**Tilting welding positioner table, 2 t**

**Who needs it**
- Fabrication shops that weld heavy frames, housings and vessels.
- Today they turn the work by crane and weld overhead. They want every seam brought into the flat position safely.
- Each machine is built to order for one customer, about 40 a year.

**What it must do**
- Carry 2,000 kg, with its centre of gravity up to 200 mm off the table's axis and 200 mm above its face.
- Round table, 1,200 mm across, turning endlessly both ways.
- Tilt forward from level to 120 degrees, in 90 s or less.
- Turning speed adjustable from 0.08 to 0.45 rpm under load.
- Hold the work at any angle when power fails.
- With the table upright, turn work 1.5 m across.
- Return 600 A of welding current without harm to bearings or drives.

**What it must fit**
- Customers' clamps: T-slots 18 to DIN 650, for M16 bolts.
- Floor space 1.6 m wide and 2.3 m long. Level table face no higher than 1.3 m.
- Concrete floor, M12 anchors.
- Supply 400 V three-phase, 16 A.
- A 2.5 t shop crane must be able to lift the machine.

**Where it works**
- Indoors, among spatter and grinding dust.
- The operator stands at the work and needs control by hand and by foot, with an emergency stop in reach.

**Cost**
- A middle-priced machine. Price matters, but a dropped load is unacceptable.

**Who makes it**
- A steel fabrication and machining shop.
- Its lathe takes 1,000 mm of length, and its largest gear hob is module 6.

**Design reasoning**

**1. What the load asks of each axis**

The payload weighs 19.6 kN. A slewing bearing and a T-slotted table put the face 222 mm above the tilt axis, so the load's centre lies up to √(422² + 200²) = 467 mm from that axis. That gives 9.2 kN m. Table and cradle bring the tilt to about 10.1 kN m. Turning an eccentric load with the table upright takes 19.6 × 0.2 = 3.9 kN m. I rate the axes at 11 and 4.8 kN m, with peaks of 16 and 7.

**2. Tilt axis under the table**

A tilt axis through the load's centre would need little torque, but its arms would stand beside the work. Work 1.5 m across leaves 50 mm a side within the 1.6 m width, too little for arms, bearings and drive. So the cradle hangs between two low walls, everything stays below the table, and the drive pays for the lever.

The axis is 960 mm above the floor, which puts the face at 1,182. With the table upright, work of 750 radius clears the floor by 210.

**3. A front wall that leans, and legs that reach forward**

The front wall leans 30 degrees. At 120 degrees of tilt the table lies parallel to it, 26 mm away. Walls running straight down from the front of the bearings would stop the table earlier.

Tilted, the payload's centre reaches 467 mm ahead of the axis. The front feet end 830 ahead, so the machine doesn't rely on its anchors to stay upright.

**4. Two toothed sectors**

One sector would carry 16 kN m / 0.294 m = 54 kN at its teeth, about 500 MPa at the root with module 6 and 55 mm of face, and it would twist the cradle. Two sectors take 27 kN each, about 250 MPa.

- Last stage: 21 teeth on 98, module 6.
- Before it: two stages of 19 on 65, module 5, and a worm box of 80:1. In all 4,369:1.
- A 1,420 rpm motor gives 0.325 rpm, so 120 degrees take 62 s.
- The load needs 10.1 kN m × 0.034 rad/s = 344 W at the axis. The 1.5 kW motor leaves room for the worm's losses.
- The worm box passes 16,000 / 54.6 = 293 N m at the peak, before losses, and is rated 520.

Two sides share the load only if both pinions touch. The large gear on each pinion shaft therefore has no key. A shrink disc clamps it once both pinions bear on the same flank. It passes 2,500 N m, and the peak asks 8,000 / 4.67 = 1,710.

Each overhung pinion shaft runs in two taper roller bearings 30212, back to back. At the peak the nearer one sees about 71 kN (29 × 136/64 from the sector, 11 × 53/64 from the gear), under its static rating of about 114.

**5. Holding, and what happens when a switch fails**

The worm is self-locking. I don't rely on that alone: a 16 N m spring-applied brake sits on the worm, where the load could push with only 10,100 / 4,369 = 2.3 N m.

If the level switch fails, the cradle lands on two stops 2 degrees behind level. If the end switch fails, a peg on the left sector lands on a bar at 121.5 degrees. Drive and load together press it with (16 + 10.1) / 0.222 = 118 kN. With the motor's stored energy I estimate 163 kN, still to be tested.

**6. Cradle: a box beam under a thick deck**

Payload, table and cradle weigh about 29 kN. Over 1,100 mm between bearings they bend the beam with 8 kN m. Two 15 mm webs, 210 deep, see 36 MPa even without floor or deck. Floor and deck close the box toward its ends, where it carries the twist to the sectors. Gussets hold the deck under the bearing's front and rear edges.

The trunnions are 80 mm in bronze bushes. In normal use, weight and gear force together stay below 47 kN, or 47,000 / (80 × 66) = 9 MPa. At this slow swing, greased bronze bears about 25. Split caps let the finished cradle drop in from above.

**7. Turning: a slewing ring, not a spindle**

The tilted load tips the table with about 8 kN m. A spindle with bearings 100 mm apart would see 80 kN on each, and would lift the table or pierce the beam. A bought slewing ring takes the moment within 60 mm of height and brings its own teeth.

An 18-tooth pinion on 108 and a 450:1 self-locking gearbox give 2,700:1 and up to 0.53 rpm. The load asks 3,930 / 6 = 655 N m of a gearbox rated 850. It bolts on from below, so it comes out with the table in place.

**8. Welding current past the bearings**

Two sprung copper brushes run on a machined track under the table. Each sits in an arm of glass laminate and has its own 50 mm² lead to a socket insulated from the frame. The return circuit therefore doesn't run through ring, trunnions or gears. The leads cross to the frame in loops long enough for full tilt.

**9. Processes for forty machines a year**

- **Frame and cradle:** laser- or plasma-cut plate and sawn box section, welded. Forty a year pays for no large casting tools here. Seats are bored after welding, because welding moves them.
- **Table:** cast iron, sand-cast face down, then milled. One simple pattern serves all orders, and a ring core forms the rim groove.
- **Gears:** 42CrMo4 pinions and wheels, C45 sectors, hobbed and hardened at the teeth.
- **Cross shaft:** 1,322 mm long, so it is turned as two lengths of 971 and 391, spigoted, welded and straightened.
- **Bought:** motors, gearboxes, brake, slewing ring, bearings, switchgear and enclosure.

**10. Order of assembly**

1. Weld the frame, relieve its stress, bore the seats in line, face the gearbox pad, and paint.
2. Fit the pinion shafts with bearings and seals.
3. Weld and machine the cradle. Shrink in the trunnions, then bolt and dowel the sectors.
4. Fit the turning drive and slewing ring. Lower the cradle into its bearings and close the caps.
5. Key on the sector pinions. Slide in the cross shaft and fit its gears.
6. Bring both sector pinions to bear, tighten the shrink discs, and close the guards.
7. Slide in the tilt drive from the rear, shim its mesh, bolt and dowel it.
8. Fit flange and table as a marked pair, then switches, cables, covers and cabinet.

For service, the tilt drive leaves through a rear hatch, and each brush comes out downward with its holder.

**11. Check against the brief**

| Target | Verdict |
|---|---|
| 2,000 kg at 200 / 200 | Met by calculation: 11 kN m against 10.1, and 4.8 against 3.9 |
| Table 1,200, endless | Met |
| Tilt 0 to 120 degrees in 90 s | Met, 62 s |
| 0.08 to 0.45 rpm | Top speed met, 0.53. Motor heat at 0.08 to be tested |
| Holds without power | Met by worm and brake on tilt, missed on the turning, which only the worm holds. The table motor needs a spring-applied brake too, well above the load's 3,930 / 2,700 = 1.5 N m; it lengthens the motor under the rear brush and toward the cable arm, 60 mm away. The arm has to move outward, with its loops measured again, and the brush's way out downward has to stay free. Both axes to be proved under load |
| Work 1.5 m across | Met, 210 above the floor |
| 600 A return | To be tested for heating. Leads carry 6 A/mm² |
| DIN 650 slots, M12 anchors | Met: slots 18 wide and 30 deep, with a head of 30 × 12, and holes of 14 in the feet, four of which are anchored |
| 1.6 × 2.3 m, face below 1.3 m | Met: 1.38 × 2.04 m, face at 1.18 m |
| 400 V, 16 A | Met: the motors take 3.5 + 2.6 = 6.1 A, behind 10 A fuses |
| 2.5 t crane | Under 2 t by estimate, to be weighed. Four hooks on the walls |
| Control and stop at the work | Missed as drawn: pendant with emergency stop, and pedal, sit behind the machine on cords of 0.5 to 0.6 m, and the table's front edge is 1.7 m ahead of their glands. Both cords must be long enough to go round the machine to the operator |
| Spatter and grinding dust | Bearings are sealed or greased, but the sectors run open. Their wear is to be tested |
| Middle price | Not costed. Bought parts and shop hours have to be priced before release |

**Trade-offs I accept**

- The sectors run open. The tilt therefore moves only while a button is held. That spares neither a helper's hand nor the operator's free one, so the brief's safe work is missed until a fixed guard covers each sector's mesh with its pinion, and a third the tilt gearbox's pinion and its gear, which a hand can reach over the front wall. Three things have to be worked out: the left guard's clearance to the stop peg, the right one's place in the 10 mm between its pinion and the large gear beside it, and how the third lets the tilt drive out to the rear.
- The turning peak asks 7,000 / 6 = 1,167 N m of a gearbox rated 850. Its maker must allow that for short starts. Without a yes, the inverter's limit has to come down to 850 × 6 = 5,100 N m at the table.
- The end stop is for a rare failure. After a full-speed landing, the peg, its screw and thread, the dowel holes and the timing of the two sides need inspection.
- Boring the frame in line needs a boring mill or a portable bar.
- There is no encoder. The tilt is read from a scale, and the turning angle isn't shown.

I haven't yet drawn the table motor's brake, the cable arm's move outward, the three mesh guards or the longer cords of pendant and pedal into the model that follows. I won't release it for building until all are in.

design.py (build123d, millimetres) builds the pieces and their assembly, and ends with product, the parts list, where each made piece names the folder of its shop programs. Its other words: bodies: what moves as one, the first standing still; joins: how the copies of a body hold; joints: a tree, each at 0 in the pose drawn; couples: gears, screws, belts and cables; followers: pushed along until they touch; springs: their two ends; cables: drawn only; order: each copy with the way it comes from, and how far; show: about six seconds of the product at work; carries: the load of its use; yearly: how many are made in a year; spec: the ratings, loads, sizes and flows of such a product; turn: leaves its place by turning; drives: what moves each axis; tools: tool points with their payload; tolerances: datums, sizes and fits that matter, by piece. Part 1 of 4:

FILE: design.py
"""Two-axis welding positioner, 2 t: a table of 1200 that turns without end, on a cradle that tilts 120 degrees."""
import functools
import math

from build123d import *


SIDES = (1, -1)  # right, left
UP = (Align.CENTER, Align.CENTER, Align.MIN)
DOWN = (Align.CENTER, Align.CENTER, Align.MAX)
CORNER = (Align.MIN, Align.MIN)
PITCH = {4: 0.7, 5: 0.8, 6: 1, 8: 1.25, 10: 1.5, 12: 1.75, 14: 2, 16: 2}  # ISO metric coarse
CORE = {4: 3.3, 5: 4.2, 6: 5, 8: 6.8, 10: 8.5, 12: 10.2, 14: 12, 16: 14}  # tap drills
CLEAR = {4: 4.5, 5: 5.5, 6: 6.6, 8: 9, 10: 11, 12: 13.5, 14: 15.5, 16: 17.5}  # ISO 273 medium
KEY = {40: (12, 8, 5, 3.3), 50: (14, 9, 5.5, 3.8), 55: (16, 10, 6, 4.3), 60: (18, 11, 7, 4.4)}  # DIN 6885 by shaft: width, height, depth in shaft, in hub
BEND_R = {3: 3, 6: 8, 8: 10, 10: 13}  # inner radius on the brake, by thickness
SLIP, TIGHT, LOOSE = 0.02, 0.02, 0.4  # off a shaft in a hub; on a ground bearing seat (m5) or a dowel; round a piece that is welded into a cut hole
BREAK, WELD_BEVEL, KEY_CORNER = 1, 4, 0.5  # lead-in of turned pieces; one side of a butt weld's V; radius in a hub's keyway
LOCK_T = 1  # a serrated washer, pressed flat


def polar(radius, angle, centre=(0, 0)):
    return centre[0] + radius * math.cos(math.radians(angle)), centre[1] + radius * math.sin(math.radians(angle))


def circle_of(diameter, count, start=0, centre=(0, 0)):
    return [polar(diameter / 2, start + 360 * k / count, centre) for k in range(count)]


def corners_of(x, y):
    return [(i * x, j * y) for j in SIDES for i in SIDES]


# Axes
AXIS_Z, TILT_RANGE, OVERRUN = 960, 120, 1.5
TABLE_TURN = -6

# Base
FOOT_W, FOOT_L, FOOT_T, FOOT_HOLE, FOOT_EDGE = 150, 270, 12, 14, 21  # hole for an M12 anchor; the middle pair isn't anchored
FOOT_Y = (-695, 290, 913)
LEG_X, LEG_W, LEG_H, LEG_WALL, LEG_R = 547, 80, 120, 8, 8
NOSE_Y, NOSE_L, NOSE_H, NOSE_T = -680, 108, 42, 6
FRONT_Y, REAR_Y = 245, 1000
BASE_Z = FOOT_T + LEG_H
CROSS_L = 2 * LEG_X - LEG_W
VENT = 6  # lets the hot air out of closed sections
FLOOR_T = 6

# Walls: each a box of two plates inside a strip
WALL_IN, WALL_W, WALL_T, WALL_TOP = 525, 50, 10, 928
WALL_OUT, WALL_X = WALL_IN + WALL_W, WALL_IN + WALL_W / 2
CREASE_Z, SILL_Z, BROW_Z, LEAN = 255, 565, 868, 30  # at full tilt the table lies parallel to the front wall, 26 from it
EYE_T, EYE_BASE, EYE_REACH, EYE_THROAT, EYE_BACK, EYE_CROWN, EYE_DROP, EYE_Z = 12, 72, 38, 18, 6, 23, 21, 833  # slung with the table upright
EYE_Y = (-15, 880)
POST_D, POST_WALL, POST_R, CORNER_POST_W, CENTRE_POST_W = 50, 6, 6, 80, 120
RAIL_Y, RAIL_Z = (625, REAR_Y - POST_D / 2), WALL_TOP - POST_D / 2
POST_L = WALL_TOP - POST_D - BASE_Z
CORNER_POST_X = WALL_IN - CORNER_POST_W / 2
COVER_T, COVER_W, COVER_FOOT = 2, 2 * WALL_OUT - 20, 142
COVER_SCREW_X, COVER_SCREW_Z, CENTRE_SCREW_X = (-450, -150, 150, 450), (180, 440, 780), 25
HATCH_Z, HATCH_LAP, HATCH_EDGE = (200, 800), 15, 12  # the tilt drive slides out between the right-hand uprights
STOP_T, STOP_Y, STOP_TOP, STOP_NOSE, STOP_HEEL = 15, 510, 951, 25, 20  # the cradle lands here 2 degrees behind level, while the sectors are still in mesh
END_STOP_W, END_STOP_H, END_STOP_SLOPE = 50, 45, 45  # on the left wall; the peg lands here at the overrun, with the table still 12 from the front wall
PEG_D, PEG_L, PEG_SPIGOT_D, PEG_SINK = 80, 30, 40, 17  # on the left sector, by a screw of class 12.9; it stops the running drive and the payload together

# Trunnion bearings
BLOCK_W, BLOCK_L, BLOCK_EAR, BLOCK_R, BLOCK_FILLET = 66, 220, AXIS_Z - WALL_TOP, 88, 11
BLOCK_IN = WALL_X - BLOCK_W / 2
CAP_SCREWS = [(u, BLOCK_W / 2 + v) for u, v in corners_of(97, 17)]
CAP_DOWELS = [(s * 70, BLOCK_W / 2) for s in SIDES]  # the cap goes back where it was bored
JOURNAL_D, JOURNAL_PLAY = 80, 0.15
BUSH_D, BUSH_FLANGE_D, BUSH_FLANGE, BUSH_NIP = 100, 118, 4, 0.03
PIN_D, PIN_L, PIN_PROUD = 8, 20, 5  # keeps the bush from turning
SHIM_T = 2  # picked from 0.5 to 4 to set the end float
TRUNNION_D, COLLAR_D, COLLAR_IN, END_FLOAT, TRUNNION_PROUD = 90, 120, 492, 0.2, 2
HUB_D, HUB_L, SHANK_D, SHANK_L, SHANK_GRIP = 100, 125, 75, 110, 0.05  # the hubs are bored in line in the welded cradle, and the trunnions shrunk in
TRUNNION_OUT = BLOCK_IN + BLOCK_W + TRUNNION_PROUD
GREASE_ANGLE, GREASE_WAY = 50, 4  # the nipple leans to the rear

BIG_M, SECTOR_Z, SECTOR_PINION_Z = 6, 98, 21
SMALL_M, GEAR_Z, PINION_Z = 5, 65, 19  # the same pair runs under each guard
BACKLASH = 0.25  # off each tooth
TRAIN_ANGLE, REDUCER_ANGLE = -41, -19  # lines of centres, from the rear horizontal
PINION_AT = polar(BIG_M * (SECTOR_Z + SECTOR_PINION_Z) / 2, TRAIN_ANGLE, (0, AXIS_Z))
STAGE = SMALL_M * (GEAR_Z + PINION_Z) / 2
CROSS_AT = polar(STAGE, TRAIN_ANGLE, PINION_AT)
REDUCER_AT = polar(STAGE, REDUCER_ANGLE, CROSS_AT)
SECTOR_IN, SECTOR_W, SECTOR_WEB, SECTOR_RIM_R, SECTOR_HALF, SECTOR_EDGE = 419, 55, 20, 268, 74, 8
SECTOR_MIDDLE = 180 + SECTOR_HALF
SECTOR_BOLT_R, SECTOR_BOLTS, SECTOR_DOWELS, SECTOR_SINK = 222, (-60, -20, 20, 60), (-48, 48), 14
DOWEL_D, DOWEL_L, SINK_14, SINK_16 = 12, 40, 24, 26
RIM_FILLET = 1.5
SECTOR_PINION_IN, SECTOR_PINION_W = 416, 60
GEAR_IN, GEAR_W, PINION_W, INBOARD_IN = 610, 50, 54, 356
PINION_IN = GEAR_IN - (PINION_W - GEAR_W) / 2
GEAR_BORE, PINION_BORE, SECTOR_PINION_BORE = 55, 40, 60
# The gears under the guards are clamped by shrink discs once both pinions bear on their sectors, so that the two sides share the load
# Each disc squeezes its gear's hub onto the shaft and passes 2,500 N m; the axis's peak asks 1,710 of it
SHRINK_BORE, SHRINK_D, SHRINK_W, SHRINK_ROOM, SHRINK_SCREWS = 68, 115, 30, 130, circle_of(86, 10)
PULLER_HOLES = circle_of(200, 2)
WASHER_T, WASHER_D, SMALL_WASHER_D, END_GAP, END_TAP = 8, 70, 60, 1, 25  # shafts end short of their hubs, so that the washers clamp
LONG_KEY, GEAR_KEY, PINION_KEY = 56, 40, 50  # square ends; none bears over 135 MPa at the rated torque

# Pinion shafts, each in two taper roller bearings 30212 set back to back
TAPER_BORE, TAPER_OD, TAPER_T, TAPER_B, TAPER_CUP = 60, 110, 23.75, 22, 19
BOSS_D, BOSS_IN, BOSS_OUT, BOSS_SEAT, BOSS_WAIST = 160, 513, 587, 27, 98
CUP_IN, CUP_OUT = BOSS_IN + BOSS_SEAT, BOSS_OUT - BOSS_SEAT
SEAL_D, SEAL_OD, SEAL_W = 70, 90, 10
LID_T, LID_SPIGOT, LID_LIP, LID_TAP = 12, 3, 4, 18
LID_BOLTS = circle_of(136, 6, 30)
NECK_D, NECK_OUT = 68, 498

# Cross shaft, in two sealed ball bearings 6210. The lathe takes 1000, so it is two lengths; their weld is dressed flush and the shaft straightened on its seats
CROSS_D, CROSS_SEAM, CROSS_SPIGOT_D, CROSS_SPIGOT_L, SLEEVE_D = 60, 310, 36, 40, 64
BALL_BORE, BALL_OD, BALL_W = 50, 90, 20
SHAFT_BOSS_D, SHAFT_BOSS_IN, SHAFT_BOSS_BORE = 130, 513, 68
BALL_FLOAT = 2  # each way; two rings take it up on the right, and the left bearing floats
BALL_IN = BOSS_OUT - LID_SPIGOT - BALL_FLOAT - BALL_W
SHAFT_LID_BOLTS = circle_of(110, 4, 45)
CROSS_END = PINION_IN + PINION_W - END_GAP

# Gear guards
GUARD_R, GUARD_SMALL_R, GUARD_T, GUARD_W = 185, 98, 3, 110  # the end bolts clear the face by 6.5
GUARD_SLOPE = math.degrees(math.asin((GUARD_R - GUARD_SMALL_R) / STAGE))
GUARD_STRAIGHT = STAGE * math.cos(math.radians(GUARD_SLOPE))
LUG_L, LUG_H, LUG_T, LUG_HOLE_H, LUG_SPREAD = 30, 28, 12, 16, 60

# Tilt reducer: worm box of 100 centres, with the motor before it and the brake behind
TILT_WORM, TILT_RATIO, TILT_X = 100, 80, 185
TILT_CASE_R, TILT_CASE_W, TILT_HUB, TILT_BASE, TILT_FOOT = 116, 140, 122, 210, 20
TILT_BOLTS, TILT_DOWELS = corners_of(100, 85), [(100, 60), (-100, -60)]
PAD_W, PAD_L, PAD_T = 240, 220, 17  # faced in the welded frame, true to the bores of the cross shaft
FOOT_SHIM_W, FOOT_SHIM_T = 40, 2  # picked from 0.5 to 4 to set the first mesh
SHELF_W, SHELF_T, SHELF_Y, SHELF_HOLE = 290, 8, (265, 940), 20  # holes under the pad's bolts and dowels
SHELF_TOP = REDUCER_AT[1] - TILT_BASE - FOOT_SHIM_T - PAD_T
FLANGE_D, FLANGE_T, MOTOR_SPIGOT, MOTOR_BOLTS = 200, 15, 130, circle_of(165, 4, 45)  # IEC 90, B5
MOTOR_SHAFT_D, MOTOR_SHAFT_L, MOTOR_D, MOTOR_90S, MOTOR_90L, MOTOR_FLANGE_T = 24, 50, 174, 258, 283, 11
BRAKE_D, BRAKE_L, BRAKE_BORE, BRAKE_SCREWS = 128, 48.4, 20, circle_of(112, 3, 90)

# Cradle
DECK_X, DECK_FRONT, DECK_REAR, DECK_TOP, DECK_T, DECK_HOLE = 437, -290, 540, 1050, 30, 420
SKIRT_H, SKIRT_T = 80, 15
DECK_LOW, SKIRT_LOW, DECK_IN = DECK_TOP - DECK_T, DECK_TOP - SKIRT_H, DECK_X - SKIRT_T
BEAM_Y, BEAM_LOW, BEAM_T, BEAM_FLOOR_T, DIAPHRAGM_X = 80, 810, 15, 12, 320  # a box beam
END_PLATE_R, END_PLATE_TOP, END_PLATE_T = SECTOR_RIM_R - 2, 22, 17  # faced square to the hubs' bores
CHEEK_Y, CHEEK_TOP_X, CHEEK_LOW_X, CHEEK_KNEE, CHEEK_LOW = (-155, BEAM_Y + BEAM_T), 210, 329, 962, 756
GUSSET_LOW, GUSSET_NOSE = 893, 12  # the rear one, under the slewing ring

# Slewing ring with outside teeth, and the drive of the table
RING_Z, TURN_PINION_Z, RING_H, RING_STEP, RING_FACE, RING_SINK = 108, 18, 60, 8, 44, 2
RING_BORE, RING_RACE, RING_SPIGOT, RING_BALL, RING_INNER_H = 450, 544, 628, 20, 48
RING_LOW = DECK_TOP - RING_SINK
RING_SCREWS, TABLE_SCREWS = circle_of(490, 24, 7.5), circle_of(596, 24, 7.5)
TURN_ANGLE, TURN_WORM, TURN_RATIO, TURN_WORM_DROP, TURN_FLANGE_X = 128, 120, 450, 115, 220
TURN_AT = polar(BIG_M * (RING_Z + TURN_PINION_Z) / 2, TURN_ANGLE)
TURN_SPIGOT, TURN_FOOT_D, TURN_FOOT_T, TURN_BOLTS = 130, 320, 18, circle_of(285, 4, TURN_ANGLE + 45)  # bolted from below; it drops out with its pinion
TURN_CASE_LOW, TURN_LID_D, TURN_EYE = 223, 155, (-76, -62)
TURN_PINION_LOW, TURN_PINION_W, TURN_PINION_BORE, TURN_KEY = DECK_TOP - 1, 46, 50, 45
SHROUD_R, SHROUD_H, SHROUD_T, PINION_GUARD_R = 360, 54, 3, 72
SHROUD_GAP = math.degrees(math.asin(PINION_GUARD_R / (SHROUD_R - SHROUD_T)))
TABLE_FLANGE_D, TABLE_FLANGE_BORE, TABLE_FLANGE_T = 700, 530, 20
TABLE_FLANGE_LOW = RING_LOW + RING_H - RING_SINK

# Table
TABLE_D, TABLE_T, TABLE_PAD, TABLE_BORE = 1200, 56, 2, 50
TABLE_LOW = TABLE_FLANGE_LOW + TABLE_FLANGE_T
TABLE_TOP = TABLE_LOW + TABLE_T
LIP, GROOVE_DEPTH, GROOVE_FLANK, GROOVE_R = 10, 11, 5, 6
TRACK_IN, TRACK_OUT = 392, 455
SLOTS, SLOT_IN, SLOT_OUT, SLOT_HOLE = 6, 120, 530, 32
SLOT_ENTRY = 42  # passes the 28 square head of a T-bolt
SLOT_W, SLOT_HEAD_W, SLOT_HEAD_H, SLOT_DEPTH = 18, 30, 12, 30  # DIN 650 T-slot 18, for M16 bolts
RING_MARKS, MARK_DEPTH = range(100, 600, 50), 0.6  # centring rings
TABLE_SINK, TABLE_DOWELS, TABLE_DOWEL_DEPTH = 17, circle_of(660, 2, 30), 24

# Earthing brushes
BRUSH_X, BRUSH_Y, BRUSH_D, STEM_D, BRUSH_L, STEM_L, LEAD_D = 252, 335, 16, 10, 46, 54, 13  # it can rise 16, and is changed after 12 of wear
ARM_W, ARM_L, ARM_T, ARM_LOW, ARM_PITCH, ARM_LAP = 64, 62, 12, 1091, 30, 10
ARM_X = BRUSH_X + ARM_PITCH / 2
ARM_BOLT_X, ARM_TAP, ARM_WASHER_T = 20, 12, 1.2  # the arm is of laminate, which insulates the brush from the cradle, and is screwed on its post from above
HOLDER_D, HOLDER_BELLY_D, HOLDER_TAIL_D, HOLDER_TAIL, HOLDER_BELLY, HOLDER_FLOOR = 22, 24, 20, 20, 29, 6
HOLDER_LOW, STEM_LOW = ARM_LOW - HOLDER_BELLY - HOLDER_TAIL, TABLE_LOW - BRUSH_L - STEM_L
CATCH_D, CATCH_W, SET_NUT_H = 19, 5.2, 2.7  # the holder hangs by this groove on the set bolt, whose head seats before its tip can press
SPRING_D, SPRING_WIRE, SPRING_COILS, SPRING_FREE = 15, 1.8, 10, 58  # presses a new brush with 120 N and a worn one with 65
SPRING_FITTED = TABLE_LOW - BRUSH_L - HOLDER_LOW - HOLDER_FLOOR
BRUSH_GIVE = 2  # it follows the track's run-out
STEM_TAP = 12  # the lead's lug is screwed under the stem
BRUSH_WINDOW = (ARM_W + 8, 110)
LEAD_SLOT = (85, 28)  # beside the window; the rear lead rises in it as its brush wears
LEAD_HOLE_D, LEAD_HOLE, WEB_HOLE = 16, (165, 1005), (100, 1000)  # the front lead passes the skirt and both webs
HOLD_DOWN_AT = [(185, -245), (385, 450)]  # these threads hold the deck while it is milled
EARTH_AT = (150, 876)  # where the weld return leaves the beam

# Cable clips, and the arm that carries the cradle's cables over the open gear to the beam
CLIP_D, SMALL_CLIP_D, CLIP_T, CLIP_TAIL = 18, 12, 2, 10
CARRIER_X, CARRIER_T, CARRIER_NOSE, CARRIER_KNEE, CARRIER_Z = 305, 10, (280, 330), 430, (912, 980)
CARRIER_CLIPS = [(295, 926), (295, 966)]
BEAM_CLIP_AT, RAIL_CLIP_X = (140, 843), (247, 313)
LIMIT_CLIP_X, WALL_CLIP_Y, SHELF_TOP_CLIP, SHELF_SIDE_CLIP = -470, 390, (85, 410), (760, 230)

# Limit cams, scale and switches, sheltered between the left sector and its wall
CAM_R, CAM_IN_R, CAM_LIFT, CAM_T, CAM_DWELL, CAM_RAMP = 150, 114, 3, 4, 5, 2
CAM_MIDDLE, CAM_BOLT_R, CAM_BOLT_SPREAD, CAM_TRIM = -TILT_RANGE / 2, 128, 20, 0.75  # slots let each cam be trimmed by half the overrun
CAM_SPACER_D, CAM_POST_L = 20, 16
SCALE_R, SCALE_T, SCALE_MARGIN, TICK_STEP, TICK_L, TICK_W = 148, 2, 3, 5, (9, 5), 0.3
SWITCH_L, SWITCH_H, SWITCH_W, SWITCH_Y, SWITCH_HOLE_Y, SWITCH_HOLES, ROLLER_D = 50, 40, 16, 185, 225, 25, 12
SWITCH_PLATE_W, SWITCH_PLATE_T = 36, 6
SWITCH_TRIP, POINTER_T = 1.8, 3  # the plunger opens its contact after 1.8 of its 4.8

# Control cabinet, bolted through the rear cover to the left-hand uprights
BOX_W, BOX_H, BOX_D, BOX_T, BOX_BOSS = 600, 500, 200, 2, 10
BOX_RIGHT = -5  # clear of the hatch
BOX_X, BOX_Y, BOX_Z = BOX_RIGHT - BOX_W / 2, REAR_Y + COVER_T, sum(COVER_SCREW_Z[1:]) / 2
BOX_BOLTS = [(-x - BOX_X, z - BOX_Z) for z in COVER_SCREW_Z[:0:-1] for x in (CENTRE_SCREW_X, CORNER_POST_X)]
BOX_LID_SCREWS = corners_of(BOX_W / 2 - 12, BOX_H / 2 - 12)
GLAND_HEX, GLAND_BORE, GLAND_ROOM = {16: 20, 20: 25, 32: 36}, {16: 8, 20: 13, 32: 19}, 16  # by thread; the cover's holes are so much wider
BACK_GLANDS = {"tilt motor": (20, 55, -210), "brake": (16, -88, -210), "earth": (16, -30, -210),
               "table motor": (32, 148, 215), "level switch": (16, 12, 215), "end switch": (16, -24, 215)}
LOW_GLANDS, GLAND_OUT = {"supply": (20, -180), "pendant": (20, -63), "pedal": (16, -98)}, 80
FILTER_HOLE, FILTER_FACE, FILTER_T, FAN_DEPTH, FILTER_DEPTH, FILTER_RISE = 92, 116, 12, 43, 16, 90  # air is blown in low on the left and leaves high on the right
MAIN_SWITCH_AT, STOP_AT = (95, 110), (-20, 105)
BOX_STUD, LID_STUD, FRAME_EARTH_Z, STUD_L = (110, 60), (110, -130), 300, 10
PANEL_W, PANEL_H, PANEL_T, PANEL_SCREWS = 500, 340, 4, corners_of(235, 155)
DIN_L, DIN_AT, DIN_SCREW = 230, [(-125, 85), (-125, -70)], 105
INVERTER_AT, INVERTER_SCREWS = [(55, 40), (170, 40)], corners_of(46.5, 65.5)
SOCKET_AT, SOCKET_HOLE = (290, 845), 31
PANEL_Y = BOX_Y + BOX_T + BOX_BOSS + PANEL_T


# ---------------------------------------------------------------- outlines that several pieces share

def beside(points, gap):
    """The line that runs gap to the left of a line of corners."""
    lefts = [Vector(a[1] - b[1], b[0] - a[0]).normalized() for a, b in zip(points, points[1:])]
    shifts = [(a + b) * (gap / (1 + a.dot(b))) for a, b in zip(lefts[:1] + lefts, lefts + lefts[-1:])]
    return [(p[0] + s.X, p[1] + s.Y) for p, s in zip(points, shifts)]


def bent_section(line, thickness):
    """The edge view of a strip that is bent along its middle line."""
    with BuildSketch(mode=Mode.PRIVATE) as section:
        with BuildLine():
            FilletPolyline(*line, radius=BEND_R[thickness] + thickness / 2)
        trace(line_width=thickness)
    return section.sketch


def stepped(steps, inside=False, seam=None):
    """Radius and height along a turned outline of (diameter, length) steps, with a chamfer on each edge that stands out, and a bevel at a seam."""
    way, points, z = -1 if inside else 1, [], 0
    for k, (d, length) in enumerate(steps):
        drops = [way * (d - steps[n][0]) / 2 if 0 <= n < len(steps) else d for n in (k - 1, k + 1)]
        low, high = (0 if drop <= 0 else WELD_BEVEL if edge == seam else min(BREAK, drop / 4, length / 5) for drop, edge in zip(drops, (z, z + length)))
        points += [(d / 2 - way * low, z), (d / 2, z + low)] if low else [(d / 2, z)]
        z += length
        points += [(d / 2, z - high), (d / 2 - way * high, z)] if high else [(d / 2, z)]
    return points


def length_of(steps):
    return sum(length for _, length in steps)


def half_section(outside, inside=None, seam=None):
    bore = stepped(inside, True)[::-1] if inside else [(0, length_of(outside)), (0, 0)]
    with BuildSketch(Plane.XZ, mode=Mode.PRIVATE) as section:
        Polygon(*stepped(outside, seam=seam), *bore, align=None)
    return section.sketch


@functools.cache
def toothed(module, teeth):
    """A spur gear's face as the hob leaves it: 20 degree involutes that run into the root. A tooth lies on +x."""
    pitch, angle, tip = module * teeth / 2, math.radians(20), 0.3 * module
    sunk, half_gap = 1.25 * module - tip, math.pi * module / 4 + BACKLASH / 2
    flat = max(half_gap - sunk * math.tan(angle) - tip / math.cos(angle), 0.05)

    def cut_by(x, y, roll):
        return math.hypot(x, y), math.degrees(math.pi / teeth - math.atan2(x, y) + roll / pitch)

    normals = [math.radians(a) for a in (90, 60, 40, 28, 20)]
    flank = [cut_by(sunk / math.tan(n) + tip * math.cos(n), pitch - sunk - tip * math.sin(n), sunk / math.tan(n) - flat) for n in normals]
    low = -(sunk + tip * math.sin(angle))
    high = math.sin(angle) * (math.sqrt((pitch + module) ** 2 - (pitch * math.cos(angle)) ** 2) - pitch * math.sin(angle))
    for h in (low + (high - low) * k / 6 for k in range(2, 7)):
        flank.append(cut_by(-h / math.tan(angle), pitch + h, -h / math.tan(angle) - half_gap - h * math.tan(angle)))
    edges = []
    for middle in (360 * k / teeth for k in range(teeth)):
        rise, fall = [polar(r, middle - a) for r, a in flank], [polar(r, middle + a) for r, a in flank[::-1]]
        onward = polar(flank[0][0], middle + 360 / teeth - flank[0][1])
        edges += [Edge.make_spline([Vector(p) for p in rise]), Edge.make_three_point_arc(rise[-1], polar(pitch + module, middle), fall[0]),
                  Edge.make_spline([Vector(p) for p in fall]), Edge.make_line(fall[-1], onward)]
    return Face(Wire(edges))


@functools.cache
def tapped(size, depth):
    """A blind tapped hole that goes down from z = 0; the drill runs three pitches deeper."""
    r, deep = CORE[size] / 2, depth + 3 * PITCH[size]
    with BuildPart(mode=Mode.PRIVATE) as hole:
        with BuildSketch(Plane.XZ):
            Polygon((0, 0), (0, -deep - 0.6 * r), (r, -deep), (r, -depth), (size / 2, -depth), (size / 2, 0), align=None)
        revolve(axis=Axis.Z)
    return hole.part


@functools.cache
def socket(d, depth):
    """A bore with a flat floor and a lead-in, down from z = 0."""
    with BuildPart(mode=Mode.PRIVATE) as bore:
        with BuildSketch(Plane.XZ):
            Polygon((0, 0), (0, -depth), (d / 2, -depth), (d / 2, -BREAK), (d / 2 + BREAK, 0), align=None)
        revolve(axis=Axis.Z)
    return bore.part


def keyway_places(shaft, middle, ways):
    """The floors of a shaft's keyways: x runs along the shaft, z out of it."""
    return [Plane((way * (shaft / 2 - KEY[shaft][2]), 0, middle), x_dir=(0, 0, 1), z_dir=(way, 0, 0)) for way in ways]


def keyways(shaft, middle, length, ways=SIDES):
    """The cutter's round ends lie beyond the square ends of the key."""
    with BuildPart(mode=Mode.PRIVATE) as slots:
        with BuildSketch(*keyway_places(shaft, middle, ways)):
            SlotCenterToCenter(length, KEY[shaft][0])
        extrude(amount=2 * KEY[shaft][1])
    return slots.part


def arc_band(inner, outer, half):
    """Part of a ring, even about +x."""
    with BuildSketch(mode=Mode.PRIVATE) as band:
        Circle(outer)
        Circle(inner, mode=Mode.SUBTRACT)
        Polygon((0, 0), polar(2 * outer, -half), (3 * outer, 0), polar(2 * outer, half), align=None, mode=Mode.INTERSECT)
    return band.sketch


def ends_of(length):
    return Location((0, 0, length)), Location((0, 0, 0), (180, 0, 0))


# ---------------------------------------------------------------- frame

def box_section(width, height, wall, radius):
    with BuildSketch(mode=Mode.PRIVATE) as section:
        RectangleRounded(width, height, radius)
        Rectangle(width - 2 * wall, height - 2 * wall, mode=Mode.SUBTRACT)
    return section.sketch


LEG_SECTION = (LEG_W, LEG_H, LEG_WALL, LEG_R)
CORNER_POST_SECTION, CENTRE_POST_SECTION, RAIL_SECTION = ((w, POST_D, POST_WALL, POST_R) for w in (CORNER_POST_W, CENTRE_POST_W, POST_D))
# holes in one wall of a tube: across, along, the face (+y or -y), diameter, tapped
LEG_HOLES = [(0, REAR_Y, -1, VENT, False)]
CROSS_HOLES = [(0, CROSS_L / 2, -1, VENT, False)]
CORNER_POST_HOLES = [(0, z - BASE_Z, 1, 6, True) for z in COVER_SCREW_Z]
CENTRE_POST_HOLES = [(s * CENTRE_SCREW_X, z - BASE_Z, 1, 6, True) for s in SIDES for z in COVER_SCREW_Z] + [(0, FRAME_EARTH_Z - BASE_Z, -1, 6, True)]
RAIL_TOP_HOLES = [(0, WALL_IN + x, 1, 6, True) for x in COVER_SCREW_X]
FRONT_RAIL_HOLES = RAIL_TOP_HOLES + [(0, WALL_IN + x, -1, 6, True) for x in (*RAIL_CLIP_X, LIMIT_CLIP_X)]
REAR_RAIL_SCREW_X = (-CORNER_POST_X, -250, 0, 250, CORNER_POST_X)


def tube(section, length, holes, side_holes=()):
    width, height, wall, _ = section
    with BuildPart() as piece:
        with BuildSketch():
            add(box_section(*section))
        extrude(amount=length)
        for across, along, face, d, _ in holes:
            with Locations(Plane((across, face * height / 2, along), z_dir=(0, face, 0))):
                Hole(d / 2, wall + 1)
        for along in side_holes:
            with Locations(Plane((width / 2, 0, along), z_dir=(1, 0, 0))):
                Hole(3, wall + 1)
    return piece.part


def make_leg():
    return tube(LEG_SECTION, REAR_Y - NOSE_Y, LEG_HOLES)


def make_cross_tube():
    return tube(LEG_SECTION, CROSS_L, CROSS_HOLES)


def make_corner_upright():
    return tube(CORNER_POST_SECTION, POST_L, CORNER_POST_HOLES)


def make_centre_upright():
    return tube(CENTRE_POST_SECTION, POST_L, CENTRE_POST_HOLES)


def make_front_rail():
    return tube(RAIL_SECTION, 2 * WALL_IN, FRONT_RAIL_HOLES)


def make_rear_rail():
    return tube(RAIL_SECTION, 2 * WALL_IN, RAIL_TOP_HOLES, [WALL_IN + x for x in REAR_RAIL_SCREW_X])


def make_foot_plate():
    with BuildPart() as foot:
        with BuildSketch():
            RectangleRounded(FOOT_W, FOOT_L, 2)
            with Locations((0, FOOT_EDGE - FOOT_L / 2)):
                Circle(FOOT_HOLE / 2, mode=Mode.SUBTRACT)
        extrude(amount=FOOT_T)
    return foot.part


def make_leg_cap():
    with BuildPart() as cap:
        with BuildSketch():
            RectangleRounded(LEG_W - LEG_WALL, LEG_H - LEG_WALL, LEG_R / 2)
        extrude(amount=NOSE_T)
    return cap.part


def bent_strip(line, thickness, width):
    with BuildPart() as strip:
        with BuildSketch():
            add(bent_section(line, thickness))
        extrude(amount=width)
    return strip.part


NOSE_INSIDE = [(NOSE_Y - NOSE_L + NOSE_T, FOOT_T), (NOSE_Y - NOSE_L + NOSE_T, FOOT_T + NOSE_H - 2), (NOSE_Y, BASE_Z - NOSE_T + 1)]
NOSE_LINE = beside(NOSE_INSIDE, NOSE_T / 2)


def make_nose_plate():
    return bent_strip(NOSE_LINE, NOSE_T, LEG_W)


def make_nose_cheek():
    with BuildPart() as cheek:
        with BuildSketch() as outline:
            Polygon((NOSE_Y, FOOT_T), *NOSE_INSIDE[::-1], align=None)
            fillet(outline.vertices().sort_by_distance(NOSE_INSIDE[1])[0], BEND_R[NOSE_T])
        extrude(amount=LEG_WALL)
    return cheek.part


def make_floor_plate():
    with BuildPart() as floor:
        with BuildSketch():
            with Locations((-WALL_IN, FRONT_Y + WALL_T)):
                Rectangle(2 * WALL_IN, REAR_Y - POST_D - FRONT_Y - WALL_T, align=CORNER)
        extrude(amount=FLOOR_T)
    return floor.part


def leaning(z):
    return FRONT_Y - (z - CREASE_Z) * math.tan(math.radians(LEAN)), z


FRONT_FACE = [(FRONT_Y, BASE_Z), (FRONT_Y, CREASE_Z), leaning(BROW_Z), (leaning(BROW_Z)[0], WALL_TOP)]
BACK_FACE = [(BLOCK_R + 4, WALL_TOP), (REAR_Y, WALL_TOP), (REAR_Y, BASE_Z)]
FRONT_STRIP_LINE, BACK_STRIP_LINE = beside(FRONT_FACE, -WALL_T / 2), beside(BACK_FACE, -WALL_T / 2)
FRONT_WALL_LINE = beside([(FRONT_Y, FOOT_T), FRONT_FACE[1], leaning(SILL_Z)], -WALL_T / 2)
LEG_NOTCH = (LEG_H, WALL_IN - CROSS_L / 2)


def make_front_strip():
    return bent_strip(FRONT_STRIP_LINE, WALL_T, WALL_W)


STRIP_TAP = Plane((WALL_CLIP_Y, WALL_TOP, WALL_W / 2), z_dir=(0, 1, 0))  # for a cable clip, on the left wall


def make_back_strip():
    with BuildPart() as strip:
        add(bent_strip(BACK_STRIP_LINE, WALL_T, WALL_W))
        with Locations(STRIP_TAP):
            Hole(3, WALL_T + 1)
    return strip.part


def make_front_wall():
    with BuildPart() as wall:
        add(bent_strip(FRONT_WALL_LINE, WALL_T, 2 * WALL_IN))
        with Locations(*[(FRONT_Y, FOOT_T, z) for z in (0, WALL_IN + CROSS_L / 2)]):
            Box(WALL_T, *LEG_NOTCH, align=Align.MIN, mode=Mode.SUBTRACT)
    return wall.part


def make_overrun_stop():
    front, low = RAIL_Y[0] - POST_D / 2, WALL_TOP - POST_D
    with BuildPart() as stop:
        with BuildSketch():
            Polygon((front + POST_D, low - STOP_HEEL), (front + POST_D, low), (front, low), (front, WALL_TOP - POST_R), (front - STOP_NOSE, STOP_TOP),
                    (STOP_Y, STOP_TOP), (STOP_Y, STOP_TOP - STOP_NOSE), (front - STOP_NOSE, low - STOP_HEEL), align=None)
        extrude(amount=STOP_T)
    return stop.part


PEG_ANGLE = SECTOR_MIDDLE + SECTOR_BOLTS[0]
END_STOP_AT = polar(PEG_D / 2, END_STOP_SLOPE, polar(SECTOR_BOLT_R, PEG_ANGLE + TILT_RANGE + OVERRUN, (0, AXIS_Z)))
END_STOP_L = (WALL_TOP - END_STOP_AT[1]) / math.sin(math.radians(END_STOP_SLOPE))


def make_end_stop():
    """A bar that runs up from its square nose to the wall's top, where it is mitred flush."""
    half, mitre = END_STOP_W / 2, END_STOP_W / 2 / math.tan(math.radians(END_STOP_SLOPE))
    with BuildPart() as stop:
        with BuildSketch(Plane.XZ):
            Polygon((-half, 0), (half, 0), (half, END_STOP_L + mitre), (-half, END_STOP_L - mitre), align=None)
        extrude(amount=END_STOP_H / 2, both=True)
    return stop.part


def make_cable_arm():
    rail, (nose, neck), (low, high) = RAIL_Y[0] - POST_D / 2, CARRIER_NOSE, CARRIER_Z
    with BuildPart() as arm:
        with BuildSketch() as outline:
            Polygon((rail, WALL_TOP - POST_D), (rail, WALL_TOP), (CARRIER_KNEE, WALL_TOP), (neck, high), (nose, high), (nose, low), (CARRIER_KNEE, WALL_TOP - POST_D), align=None)
            fillet(outline.vertices().filter_by_position(Axis.X, nose, CARRIER_KNEE), CARRIER_T)
        extrude(amount=CARRIER_T)
        with Locations(*CARRIER_CLIPS):
            Hole(3)
    return arm.part


def wall_outline():
    front, back = beside(FRONT_FACE, -WALL_T), beside(BACK_FACE, -WALL_T)
    with BuildSketch(mode=Mode.PRIVATE) as outline:
        Polygon(*back[::-1], BACK_FACE[0], *front[::-1], align=None)
        fillet([outline.vertices().sort_by_distance(p)[0] for p in (front[2], back[1])], BEND_R[WALL_T])
        with Locations((0, AXIS_Z)):
            Circle(BLOCK_R + LOOSE / 2, mode=Mode.SUBTRACT)
        with Locations(*[(s * BLOCK_R, WALL_TOP) for s in SIDES]):
            Circle(BLOCK_FILLET + 4, mode=Mode.SUBTRACT)  # clears the fillet under the block's ear
        with Locations(PINION_AT):
            Circle((BOSS_D + LOOSE) / 2, mode=Mode.SUBTRACT)
        with Locations(CROSS_AT):
            Circle((SHAFT_BOSS_D + LOOSE) / 2, mode=Mode.SUBTRACT)
    return outline.sketch


def make_outer_plate():
    with BuildPart() as plate:
        with BuildSketch():
            add(wall_outline())
        extrude(amount=WALL_T)
    return plate.part


def make_inner_plate():
    with BuildPart() as plate:
        with BuildSketch():
            add(wall_outline())
            with Locations((RAIL_Y[0], CREASE_Z)):
                Circle(VENT, mode=Mode.SUBTRACT)
        extrude(amount=WALL_T)
    return plate.part


def make_lifting_eye():
    """It is open downward, as a hook; the top of its throat lies on y = 0."""
    lip, tail = EYE_BACK + EYE_THROAT, EYE_CROWN - EYE_BASE
    shoulder, throat, tip = (lip + 2, EYE_CROWN - 2), [(lip, 0), (EYE_BACK, 0)], [(EYE_REACH + 2, -EYE_DROP), (lip + 4, -EYE_DROP)]
    with BuildPart() as eye:
        with BuildSketch() as outline:
            Polygon((0, EYE_CROWN), (0, tail), (EYE_BACK / 2, tail), *throat[::-1], *tip[::-1], shoulder, align=None)
            for corners, radius in (([shoulder], 25), (throat, 8), (tip, 4)):
                fillet([outline.vertices().sort_by_distance(p)[0] for p in corners], radius)
        extrude(amount=EYE_T)
    return eye.part


def housing_half(bore=BUSH_D):
    """Half a trunnion bearing: its split lies on y = 0. Block and cap are dowelled, screwed together and bored in line through the welded frame."""
    with BuildPart(mode=Mode.PRIVATE) as half:
        with BuildSketch() as outline:
            Circle(BLOCK_R)
            Rectangle(BLOCK_L, 2 * BLOCK_EAR)
            Circle(bore / 2, mode=Mode.SUBTRACT)
            Rectangle(2 * BLOCK_L, BLOCK_L, align=(Align.CENTER, Align.MAX), mode=Mode.SUBTRACT)
            fillet([v for v in outline.vertices() if abs(v.Y - BLOCK_EAR) < 0.1 and abs(v.X) < BLOCK_R], BLOCK_FILLET)
        extrude(amount=BLOCK_W)
    return half.part


PIN_PLANE = Plane((0, BUSH_D / 2, BLOCK_W / 2), z_dir=(0, -1, 0))
SPLIT_PLANES = [Plane((x, 0, z), z_dir=(0, -1, 0)) for x, z in CAP_DOWELS]


def make_bearing_block():
    with BuildPart() as block:
        add(housing_half())
        with Locations(*[Plane((x, 0, z), z_dir=(0, -1, 0)) for x, z in CAP_SCREWS]):
            add(tapped(12, CAP_THREAD), mode=Mode.SUBTRACT)
        with Locations(PIN_PLANE):
            Hole((PIN_D - TIGHT) / 2, PIN_L - PIN_PROUD)
        with Locations(*SPLIT_PLANES):
            Hole((PIN_D - TIGHT) / 2, PIN_L / 2)
    return block.part


CAP_THREAD, SINK_12, CAP_SEAT = 22, 20, BLOCK_EAR
GREASE_PLANE = Plane((*polar(BLOCK_R, GREASE_ANGLE), BLOCK_W / 2), z_dir=(*polar(1, GREASE_ANGLE), 0))


def make_bearing_cap():
    with BuildPart() as cap:
        add(housing_half())
        with Locations(*[Plane((x, CAP_SEAT, z), z_dir=(0, 1, 0)) for x, z in CAP_SCREWS]):
            Cylinder(SINK_12 / 2, BLOCK_R, align=UP, mode=Mode.SUBTRACT)  # spot face
            Hole(CLEAR[12] / 2, CAP_SEAT)
        with Locations(*SPLIT_PLANES):
            Hole((PIN_D + SLIP) / 2, PIN_L / 2 + 2)
        with Locations(GREASE_PLANE):
            add(tapped(6, 8), mode=Mode.SUBTRACT)
            Hole(GREASE_WAY / 2, BLOCK_R - BUSH_D / 2 + 2)
    return cap.part


BOSS = [(BOSS_D, BOSS_OUT - BOSS_IN)], [(TAPER_OD, BOSS_SEAT), (BOSS_WAIST, CUP_OUT - CUP_IN), (TAPER_OD, BOSS_SEAT)]
SHAFT_BOSS = [(SHAFT_BOSS_D, BOSS_OUT - SHAFT_BOSS_IN)], [(SHAFT_BOSS_BORE, BALL_IN - BALL_FLOAT - SHAFT_BOSS_IN), (BALL_OD, BOSS_OUT - BALL_IN + BALL_FLOAT)]
PINION_LID = [(BOSS_D, LID_T), (TAPER_OD - 0.1, LID_SPIGOT)], [(SEAL_D + 2, LID_LIP), (SEAL_OD, LID_T + LID_SPIGOT - LID_LIP)]
SHAFT_LID = [(SHAFT_BOSS_D, LID_T), (BALL_OD - 0.1, LID_SPIGOT)], [(CROSS_D + 1, LID_T), (BALL_OD - 11, LID_SPIGOT)]


def make_pinion_boss():
    with BuildPart() as boss:
        revolve(half_section(*BOSS), Axis.Z)
        with Locations(*ends_of(BOSS_OUT - BOSS_IN)), Locations(*LID_BOLTS):
            add(tapped(8, LID_TAP), mode=Mode.SUBTRACT)
    return boss.part


def make_shaft_boss():
    with BuildPart() as boss:
        revolve(half_section(*SHAFT_BOSS), Axis.Z)
        with Locations((0, 0, BOSS_OUT - SHAFT_BOSS_IN)), Locations(*SHAFT_LID_BOLTS):
            add(tapped(8, LID_TAP), mode=Mode.SUBTRACT)
    return boss.part


def make_pinion_cover():
    with BuildPart() as cover:
        revolve(half_section(*PINION_LID), Axis.Z)
        with Locations(*LID_BOLTS):
            Hole(CLEAR[8] / 2)
    return cover.part


def make_shaft_cover():
    with BuildPart() as cover:
        revolve(half_section(*SHAFT_LID), Axis.Z)
        with Locations(*SHAFT_LID_BOLTS):
            Hole(CLEAR[8] / 2)
    return cover.part


BUSH = [(BUSH_FLANGE_D, BUSH_FLANGE), (BUSH_D + BUSH_NIP, BLOCK_W)], [(JOURNAL_D, BUSH_FLANGE + BLOCK_W)]
BUSH_GROOVE, BUSH_GROOVE_DEPTH = 6, 1.5
# the grease way, and a hole for the pin on either side of the machine
BUSH_HOLES = [(Plane((*polar(BUSH_D / 2, a), BUSH_FLANGE + BLOCK_W / 2), z_dir=(*polar(1, a), 0)), d)
              for a, d in ((0, GREASE_WAY + 2), (90 + GREASE_ANGLE, PIN_D + 1), (-90 - GREASE_ANGLE, PIN_D + 1))]


def make_trunnion_bush():
    with BuildPart() as bush:
        revolve(half_section(*BUSH), Axis.Z)
        with Locations((0, 0, BUSH_FLANGE + BLOCK_W / 2)):
            Cylinder(JOURNAL_D / 2 + BUSH_GROOVE_DEPTH, BUSH_GROOVE, mode=Mode.SUBTRACT)  # grease groove
        for plane, d in BUSH_HOLES:
            with Locations(plane):
                Hole(d / 2, (BUSH_D - JOURNAL_D) / 2 + 1)
    return bush.part


def make_thrust_shim():
    return disc(BUSH_FLANGE_D, JOURNAL_D + LOOSE, SHIM_T)


def make_locating_ring():
    return disc(BALL_OD - LOOSE, BALL_OD - 11, BALL_FLOAT)


def guard_outline(inset):
    """The pear that goes round a gear at the origin and its pinion on +x."""
    big, small = GUARD_R - inset, GUARD_SMALL_R - inset
    a, d = (polar(big, s * (90 - GUARD_SLOPE)) for s in SIDES)
    b, c = (polar(small, s * (90 - GUARD_SLOPE), (STAGE, 0)) for s in SIDES)
    with BuildSketch(mode=Mode.PRIVATE) as outline:
        with BuildLine():
            ThreePointArc(a, (-big, 0), d)
            Line(d, c)
            ThreePointArc(c, (STAGE + small, 0), b)
            Line(b, a)
        make_face()
    return outline.sketch


def guard_side(side, along, height=LUG_HOLE_H):
    """A place on one straight side of the guard, measured from the middle of that side; z points outward."""
    normal, run = side * (90 - GUARD_SLOPE), -side * GUARD_SLOPE
    return Plane((*polar(GUARD_STRAIGHT / 2 + along, run, polar(GUARD_R, normal)), height), x_dir=(0, 0, 1), z_dir=(*polar(1, normal), 0))


GUARD_SCREWS = [guard_side(s, a * LUG_SPREAD) for s in SIDES for a in SIDES]
SEAM_GAP = 0.4


def make_guard_band():
    with BuildPart() as band:
        with BuildSketch():
            add(guard_outline(0))
            add(guard_outline(GUARD_T), mode=Mode.SUBTRACT)
        extrude(amount=GUARD_W)
        with Locations(*GUARD_SCREWS):
            Hole(CLEAR[6] / 2, 2 * GUARD_T)
        with Locations(guard_side(-1, 0, GUARD_W / 2)):
            Box(GUARD_W, SEAM_GAP, 4 * GUARD_T, mode=Mode.SUBTRACT)  # welded seam
    return band.part


def make_guard_face():
    with BuildPart() as face:
        with BuildSketch():
            add(guard_outline(1))
        extrude(amount=GUARD_T)
    return face.part


def make_guard_lug():
    with BuildPart() as lug:
        with BuildSketch():
            with Locations((LUG_H / 2 - LUG_HOLE_H, 0)):
                Rectangle(LUG_H, LUG_L)
        extrude(amount=LUG_T)
        Hole(3)
    return lug.part


SHELF_LINE = beside([(-SHELF_W / 2, BASE_Z + FLOOR_T), (-SHELF_W / 2, SHELF_TOP), (SHELF_W / 2, SHELF_TOP), (SHELF_W / 2, BASE_Z + FLOOR_T)], -SHELF_T / 2)
SHELF_HOLES = [Plane((x, SHELF_TOP, SHELF_Y[1] - REDUCER_AT[0] - y), z_dir=(0, 1, 0)) for x, y in TILT_BOLTS + TILT_DOWELS]
SHELF_TAPS = [Plane((SHELF_TOP_CLIP[0] - TILT_X, SHELF_TOP, SHELF_Y[1] - SHELF_TOP_CLIP[1]), x_dir=(0, 0, -1), z_dir=(0, 1, 0)),
              Plane((-SHELF_W / 2, SHELF_SIDE_CLIP[1], SHELF_Y[1] - SHELF_SIDE_CLIP[0]), x_dir=(0, -1, 0), z_dir=(-1, 0, 0))]


def make_reducer_shelf():
    with BuildPart() as shelf:
        add(bent_strip(SHELF_LINE, SHELF_T, SHELF_Y[1] - SHELF_Y[0]))
        with Locations(*SHELF_HOLES):
            Hole(SHELF_HOLE / 2, SHELF_T + 1)
        with Locations(*SHELF_TAPS):
            Hole(3, SHELF_T + 1)
    return shelf.part


def make_reducer_pad():
    with BuildPart() as pad:
        Box(PAD_W, PAD_L, PAD_T, align=UP)
        with Locations(*TILT_BOLTS):
            Hole(6)
        with Locations(*TILT_DOWELS):
            Hole((PIN_D - TIGHT) / 2)
    return pad.part


def make_foot_shim():
    with BuildPart() as shim:
        with BuildSketch():
            with Locations(((PAD_W - FOOT_SHIM_W) / 2, 0)):
                RectangleRounded(FOOT_SHIM_W, PAD_L, 3)
            for holes, d in ((TILT_BOLTS, CLEAR[12] + 1), (TILT_DOWELS, PIN_D + 3)):
                with Locations(*[(x, y) for x, y in holes if x > 0]):
                    Circle(d / 2, mode=Mode.SUBTRACT)
        extrude(amount=FOOT_SHIM_T)
    return shim.part


REAR_SCREWS = [(-x, COVER_SCREW_Z[0]) for x in (CORNER_POST_X, CENTRE_SCREW_X)] + [(x, RAIL_Z) for x in REAR_RAIL_SCREW_X]
HATCH_SCREWS = [(x, z) for x in (CORNER_POST_X, CENTRE_SCREW_X) for z in COVER_SCREW_Z]
TOP_SCREWS = [(x, y) for y in RAIL_Y for x in COVER_SCREW_X]


def make_rear_cover():
    with BuildPart() as cover:
        with BuildSketch():
            with Locations((0, (COVER_FOOT + WALL_TOP) / 2)):
                RectangleRounded(COVER_W, WALL_TOP - COVER_FOOT, 10)
            with Locations((CENTRE_POST_W / 2, HATCH_Z[0])):
                RectangleRounded(WALL_IN - CORNER_POST_W - CENTRE_POST_W / 2, HATCH_Z[1] - HATCH_Z[0], 5, align=CORNER, mode=Mode.SUBTRACT)
            with Locations(*REAR_SCREWS, *HATCH_SCREWS, *[(BOX_X + x, BOX_Z + z) for x, z in BOX_BOLTS]):
                Circle(4, mode=Mode.SUBTRACT)
            for size, x, z in BACK_GLANDS.values():
                with Locations((BOX_X + x, BOX_Z + z)):
                    Circle((size + GLAND_ROOM) / 2, mode=Mode.SUBTRACT)
            with Locations(SOCKET_AT):
                Circle(SOCKET_HOLE / 2, mode=Mode.SUBTRACT)
        extrude(amount=COVER_T)
    return cover.part


def make_hatch():
    low, high = COVER_SCREW_Z[0] - HATCH_EDGE, HATCH_Z[1] + HATCH_LAP
    with BuildPart() as hatch:
        with BuildSketch():
            with Locations((CENTRE_SCREW_X - HATCH_EDGE, low)):
                RectangleRounded(CORNER_POST_X - CENTRE_SCREW_X + 2 * HATCH_EDGE, high - low, 10, align=CORNER)
            with Locations(*HATCH_SCREWS):
                Circle(4, mode=Mode.SUBTRACT)
        extrude(amount=COVER_T)
    return hatch.part


def make_top_cover():
    with BuildPart() as cover:
        with BuildSketch():
            with Locations((0, sum(RAIL_Y) / 2)):
                RectangleRounded(COVER_W, RAIL_Y[1] - RAIL_Y[0] + POST_D, 10)
            with Locations(*TOP_SCREWS):
                Circle(4, mode=Mode.SUBTRACT)
        extrude(amount=COVER_T)
    return cover.part


SWITCH_SCREWS = [(SWITCH_HOLE_Y, AXIS_Z + s * SWITCH_HOLES / 2) for s in SIDES]

def make_switch_plate():
    """It stands on the sloping back of the end stop."""
    back_y, back_z = polar(END_STOP_W / 2, END_STOP_SLOPE + 90, END_STOP_AT)
    edges = [SWITCH_HOLE_Y + s * SWITCH_PLATE_W / 2 for s in SIDES]
    with BuildPart() as plate:
        with BuildSketch() as outline:
            Polygon(*[(y, AXIS_Z + SWITCH_H / 2 + 4) for y in edges], *[(y, back_z + (y - back_y) * math.tan(math.radians(END_STOP_SLOPE))) for y in edges[::-1]], align=None)
            fillet(outline.vertices().group_by(Axis.Y)[-1], 4)
        extrude(amount=SWITCH_PLATE_T)
        with Locations(*SWITCH_SCREWS):
            Hole(2.5, 2 * SWITCH_PLATE_T)
    return plate.part


def make_pointer():
    heel, toe, half = SWITCH_HOLE_Y + 8, SWITCH_HOLE_Y - 8, SWITCH_H / 2
    with BuildPart() as pointer:
        with BuildSketch():
            Polygon((heel, half), (toe, half), (SCALE_R - 4, 0.8), (SCALE_R - 4, -0.8), (toe, -half), (heel, -half), align=None)
            with Locations(*[(y, z - AXIS_Z) for y, z in SWITCH_SCREWS]):
                Circle(CLEAR[5] / 2, mode=Mode.SUBTRACT)
        extrude(amount=POINTER_T)
    return pointer.part


DIN_SCREWS = [(x + s * DIN_SCREW, z) for x, z in DIN_AT for s in SIDES]
PANEL_TAPS = DIN_SCREWS + [(u + x, v + z) for u, v in INVERTER_AT for x, z in INVERTER_SCREWS]


def make_mounting_plate():
    with BuildPart() as plate:
        with BuildSketch():
            RectangleRounded(PANEL_W, PANEL_H, 5)
            with Locations(*PANEL_SCREWS):
                Circle(3.5, mode=Mode.SUBTRACT)
        extrude(amount=PANEL_T)
        with Locations(*PANEL_TAPS):
            Hole(2, 2 * PANEL_T)
    return plate.part


# ---------------------------------------------------------------- tilt gear train

def gear(module, teeth, width, bore, ways):
    key_w, _, _, key_depth = KEY[bore]
    with BuildPart() as wheel:
        extrude(toothed(module, teeth), amount=width, dir=(0, 0, 1))
        with BuildSketch(Plane.XZ):
            Polygon((0, 0), *stepped([(bore, width)], True), (0, width), align=None)
        revolve(axis=Axis.Z, mode=Mode.SUBTRACT)
        for way in ways:
            with BuildSketch():
                with Locations((way * (bore / 2 + key_depth) / 2, 0)):
                    RectangleRounded(bore / 2 + key_depth, key_w, KEY_CORNER)
            extrude(amount=width, mode=Mode.SUBTRACT)
    return wheel.part


SECTOR_PINION = (BIG_M, SECTOR_PINION_Z, SECTOR_PINION_W, SECTOR_PINION_BORE, SIDES)
TIMING_GEAR = (SMALL_M, GEAR_Z, GEAR_W, GEAR_BORE, ())
SPUR_GEAR = (SMALL_M, GEAR_Z, GEAR_W, GEAR_BORE, SIDES)
SPUR_PINION = (SMALL_M, PINION_Z, PINION_W, PINION_BORE, (1,))
TABLE_PINION = (BIG_M, TURN_PINION_Z, TURN_PINION_W, TURN_PINION_BORE, SIDES)


def make_sector_pinion():
    return gear(*SECTOR_PINION)


def make_spur_gear():
    return gear(*SPUR_GEAR)


def make_timing_gear():
    """The shrink disc lies in the recess, and squeezes the thin hub onto the shaft."""
    with BuildPart() as wheel:
        add(gear(*TIMING_GEAR))
        with BuildSketch(Plane.XZ) as recess:
            with Locations(((SHRINK_BORE - SLIP) / 2, GEAR_W - SHRINK_W - RIM_FILLET)):
                Rectangle((SHRINK_ROOM - SHRINK_BORE + SLIP) / 2, SHRINK_W + RIM_FILLET, align=CORNER)
            fillet(recess.vertices().group_by(Axis.Y)[0], RIM_FILLET)
        revolve(axis=Axis.Z, mode=Mode.SUBTRACT)
        with Locations(*PULLER_HOLES):
            Hole(6)
    return wheel.part


def make_spur_pinion():
    return gear(*SPUR_PINION)


def make_table_pinion():
    return gear(*TABLE_PINION)


SHAFT_IN = SECTOR_PINION_IN + END_GAP
SEAT_OUT = PINION_IN - 2
PINION_SHAFT = [(SECTOR_PINION_BORE - SLIP, SECTOR_PINION_W - END_GAP), (NECK_D, NECK_OUT - SECTOR_PINION_IN - SECTOR_PINION_W), (SEAL_D, CUP_IN - TAPER_T - NECK_OUT),
                (TAPER_BORE + TIGHT, SEAT_OUT - CUP_IN + TAPER_T), (GEAR_BORE - SLIP, GEAR_IN + GEAR_W - END_GAP - SEAT_OUT)]
PINION_SHAFT_KEYS = [(SECTOR_PINION_BORE, LONG_KEY / 2, LONG_KEY, SIDES)]
CROSS_SHAFT = [(PINION_BORE - SLIP, CROSS_END - SEAT_OUT), (BALL_BORE + TIGHT, SEAT_OUT - BALL_IN), (CROSS_D, BALL_IN + CROSS_SEAM)]
CROSS_SHAFT_KEYS = [(PINION_BORE, PINION_KEY / 2, PINION_KEY, (1,))]
CROSS_SOCKET = CROSS_SPIGOT_L + 2
STUB_IN = CROSS_SEAM - CROSS_SPIGOT_L
CROSS_STUB = [(CROSS_SPIGOT_D + TIGHT, CROSS_SPIGOT_L), (CROSS_D, INBOARD_IN - CROSS_SEAM), (GEAR_BORE - SLIP, BALL_IN - END_GAP - INBOARD_IN),
              (BALL_BORE + TIGHT, SEAT_OUT - BALL_IN + END_GAP), (PINION_BORE - SLIP, CROSS_END - SEAT_OUT)]
CROSS_STUB_KEYS = [(GEAR_BORE, INBOARD_IN + GEAR_W - GEAR_KEY / 2 - STUB_IN, GEAR_KEY, SIDES), (PINION_BORE, CROSS_END - PINION_KEY / 2 - STUB_IN, PINION_KEY, (1,))]


def make_pinion_shaft():
    with BuildPart() as shaft:
        revolve(half_section(PINION_SHAFT), Axis.Z)
        add(keyways(*PINION_SHAFT_KEYS[0]), mode=Mode.SUBTRACT)
        with Locations(*ends_of(length_of(PINION_SHAFT))):
            add(tapped(12, END_TAP), mode=Mode.SUBTRACT)
    return shaft.part


def make_cross_shaft():
    length = length_of(CROSS_SHAFT)
    with BuildPart() as shaft:
        revolve(half_section(CROSS_SHAFT, seam=length), Axis.Z)
        with Locations((0, 0, length)):
            add(socket(CROSS_SPIGOT_D, CROSS_SOCKET), mode=Mode.SUBTRACT)
        add(keyways(*CROSS_SHAFT_KEYS[0]), mode=Mode.SUBTRACT)
        with Locations(ends_of(length)[1]):
            add(tapped(12, END_TAP), mode=Mode.SUBTRACT)
    return shaft.part


def make_cross_shaft_end():
    with BuildPart() as shaft:
        revolve(half_section(CROSS_STUB, seam=CROSS_SPIGOT_L), Axis.Z)
        for key in CROSS_STUB_KEYS:
            add(keyways(*key), mode=Mode.SUBTRACT)
        with Locations((0, 0, length_of(CROSS_STUB))):
            add(tapped(12, END_TAP), mode=Mode.SUBTRACT)
    return shaft.part


def bush_of(outside, shaft, length):
    return [(outside, length)], [(shaft + 0.1, length)]


CONE_SPACER = bush_of(SEAL_D, TAPER_BORE, CUP_OUT - CUP_IN + 2 * (TAPER_T - TAPER_B))  # faced to set the bearings' play
SEAL_SLEEVE = bush_of(SEAL_D, TAPER_BORE, GEAR_IN - CUP_OUT - TAPER_T)
PINION_SPACER = bush_of(CROSS_D, BALL_BORE, PINION_IN - BALL_IN - BALL_W)
GEAR_SLEEVE = bush_of(SLEEVE_D, GEAR_BORE, BALL_IN - INBOARD_IN - GEAR_W)


def turned(outside, inside=None):
    with BuildPart() as piece:
        revolve(half_section(outside, inside), Axis.Z)
    return piece.part


def make_cone_spacer():
    return turned(*CONE_SPACER)


def make_seal_sleeve():
    return turned(*SEAL_SLEEVE)


def make_pinion_spacer():
    return turned(*PINION_SPACER)


def make_gear_sleeve():
    return turned(*GEAR_SLEEVE)


def disc(outside, hole, thickness):
    with BuildPart() as piece:
        Cylinder(outside / 2, thickness, align=UP)
        Hole(hole / 2)
    return piece.part


def make_end_washer():
    return disc(WASHER_D, CLEAR[12], WASHER_T)


def make_small_end_washer():
    return disc(SMALL_WASHER_D, CLEAR[12], WASHER_T)


# ---------------------------------------------------------------- cradle

TURN_BOLTS_AT = [(TURN_AT[0] + x, TURN_AT[1] + y) for x, y in TURN_BOLTS]
SEAT_D = RING_RACE - 1 + 0.2  # a pilot for the inner ring, which its 24 screws hold by friction
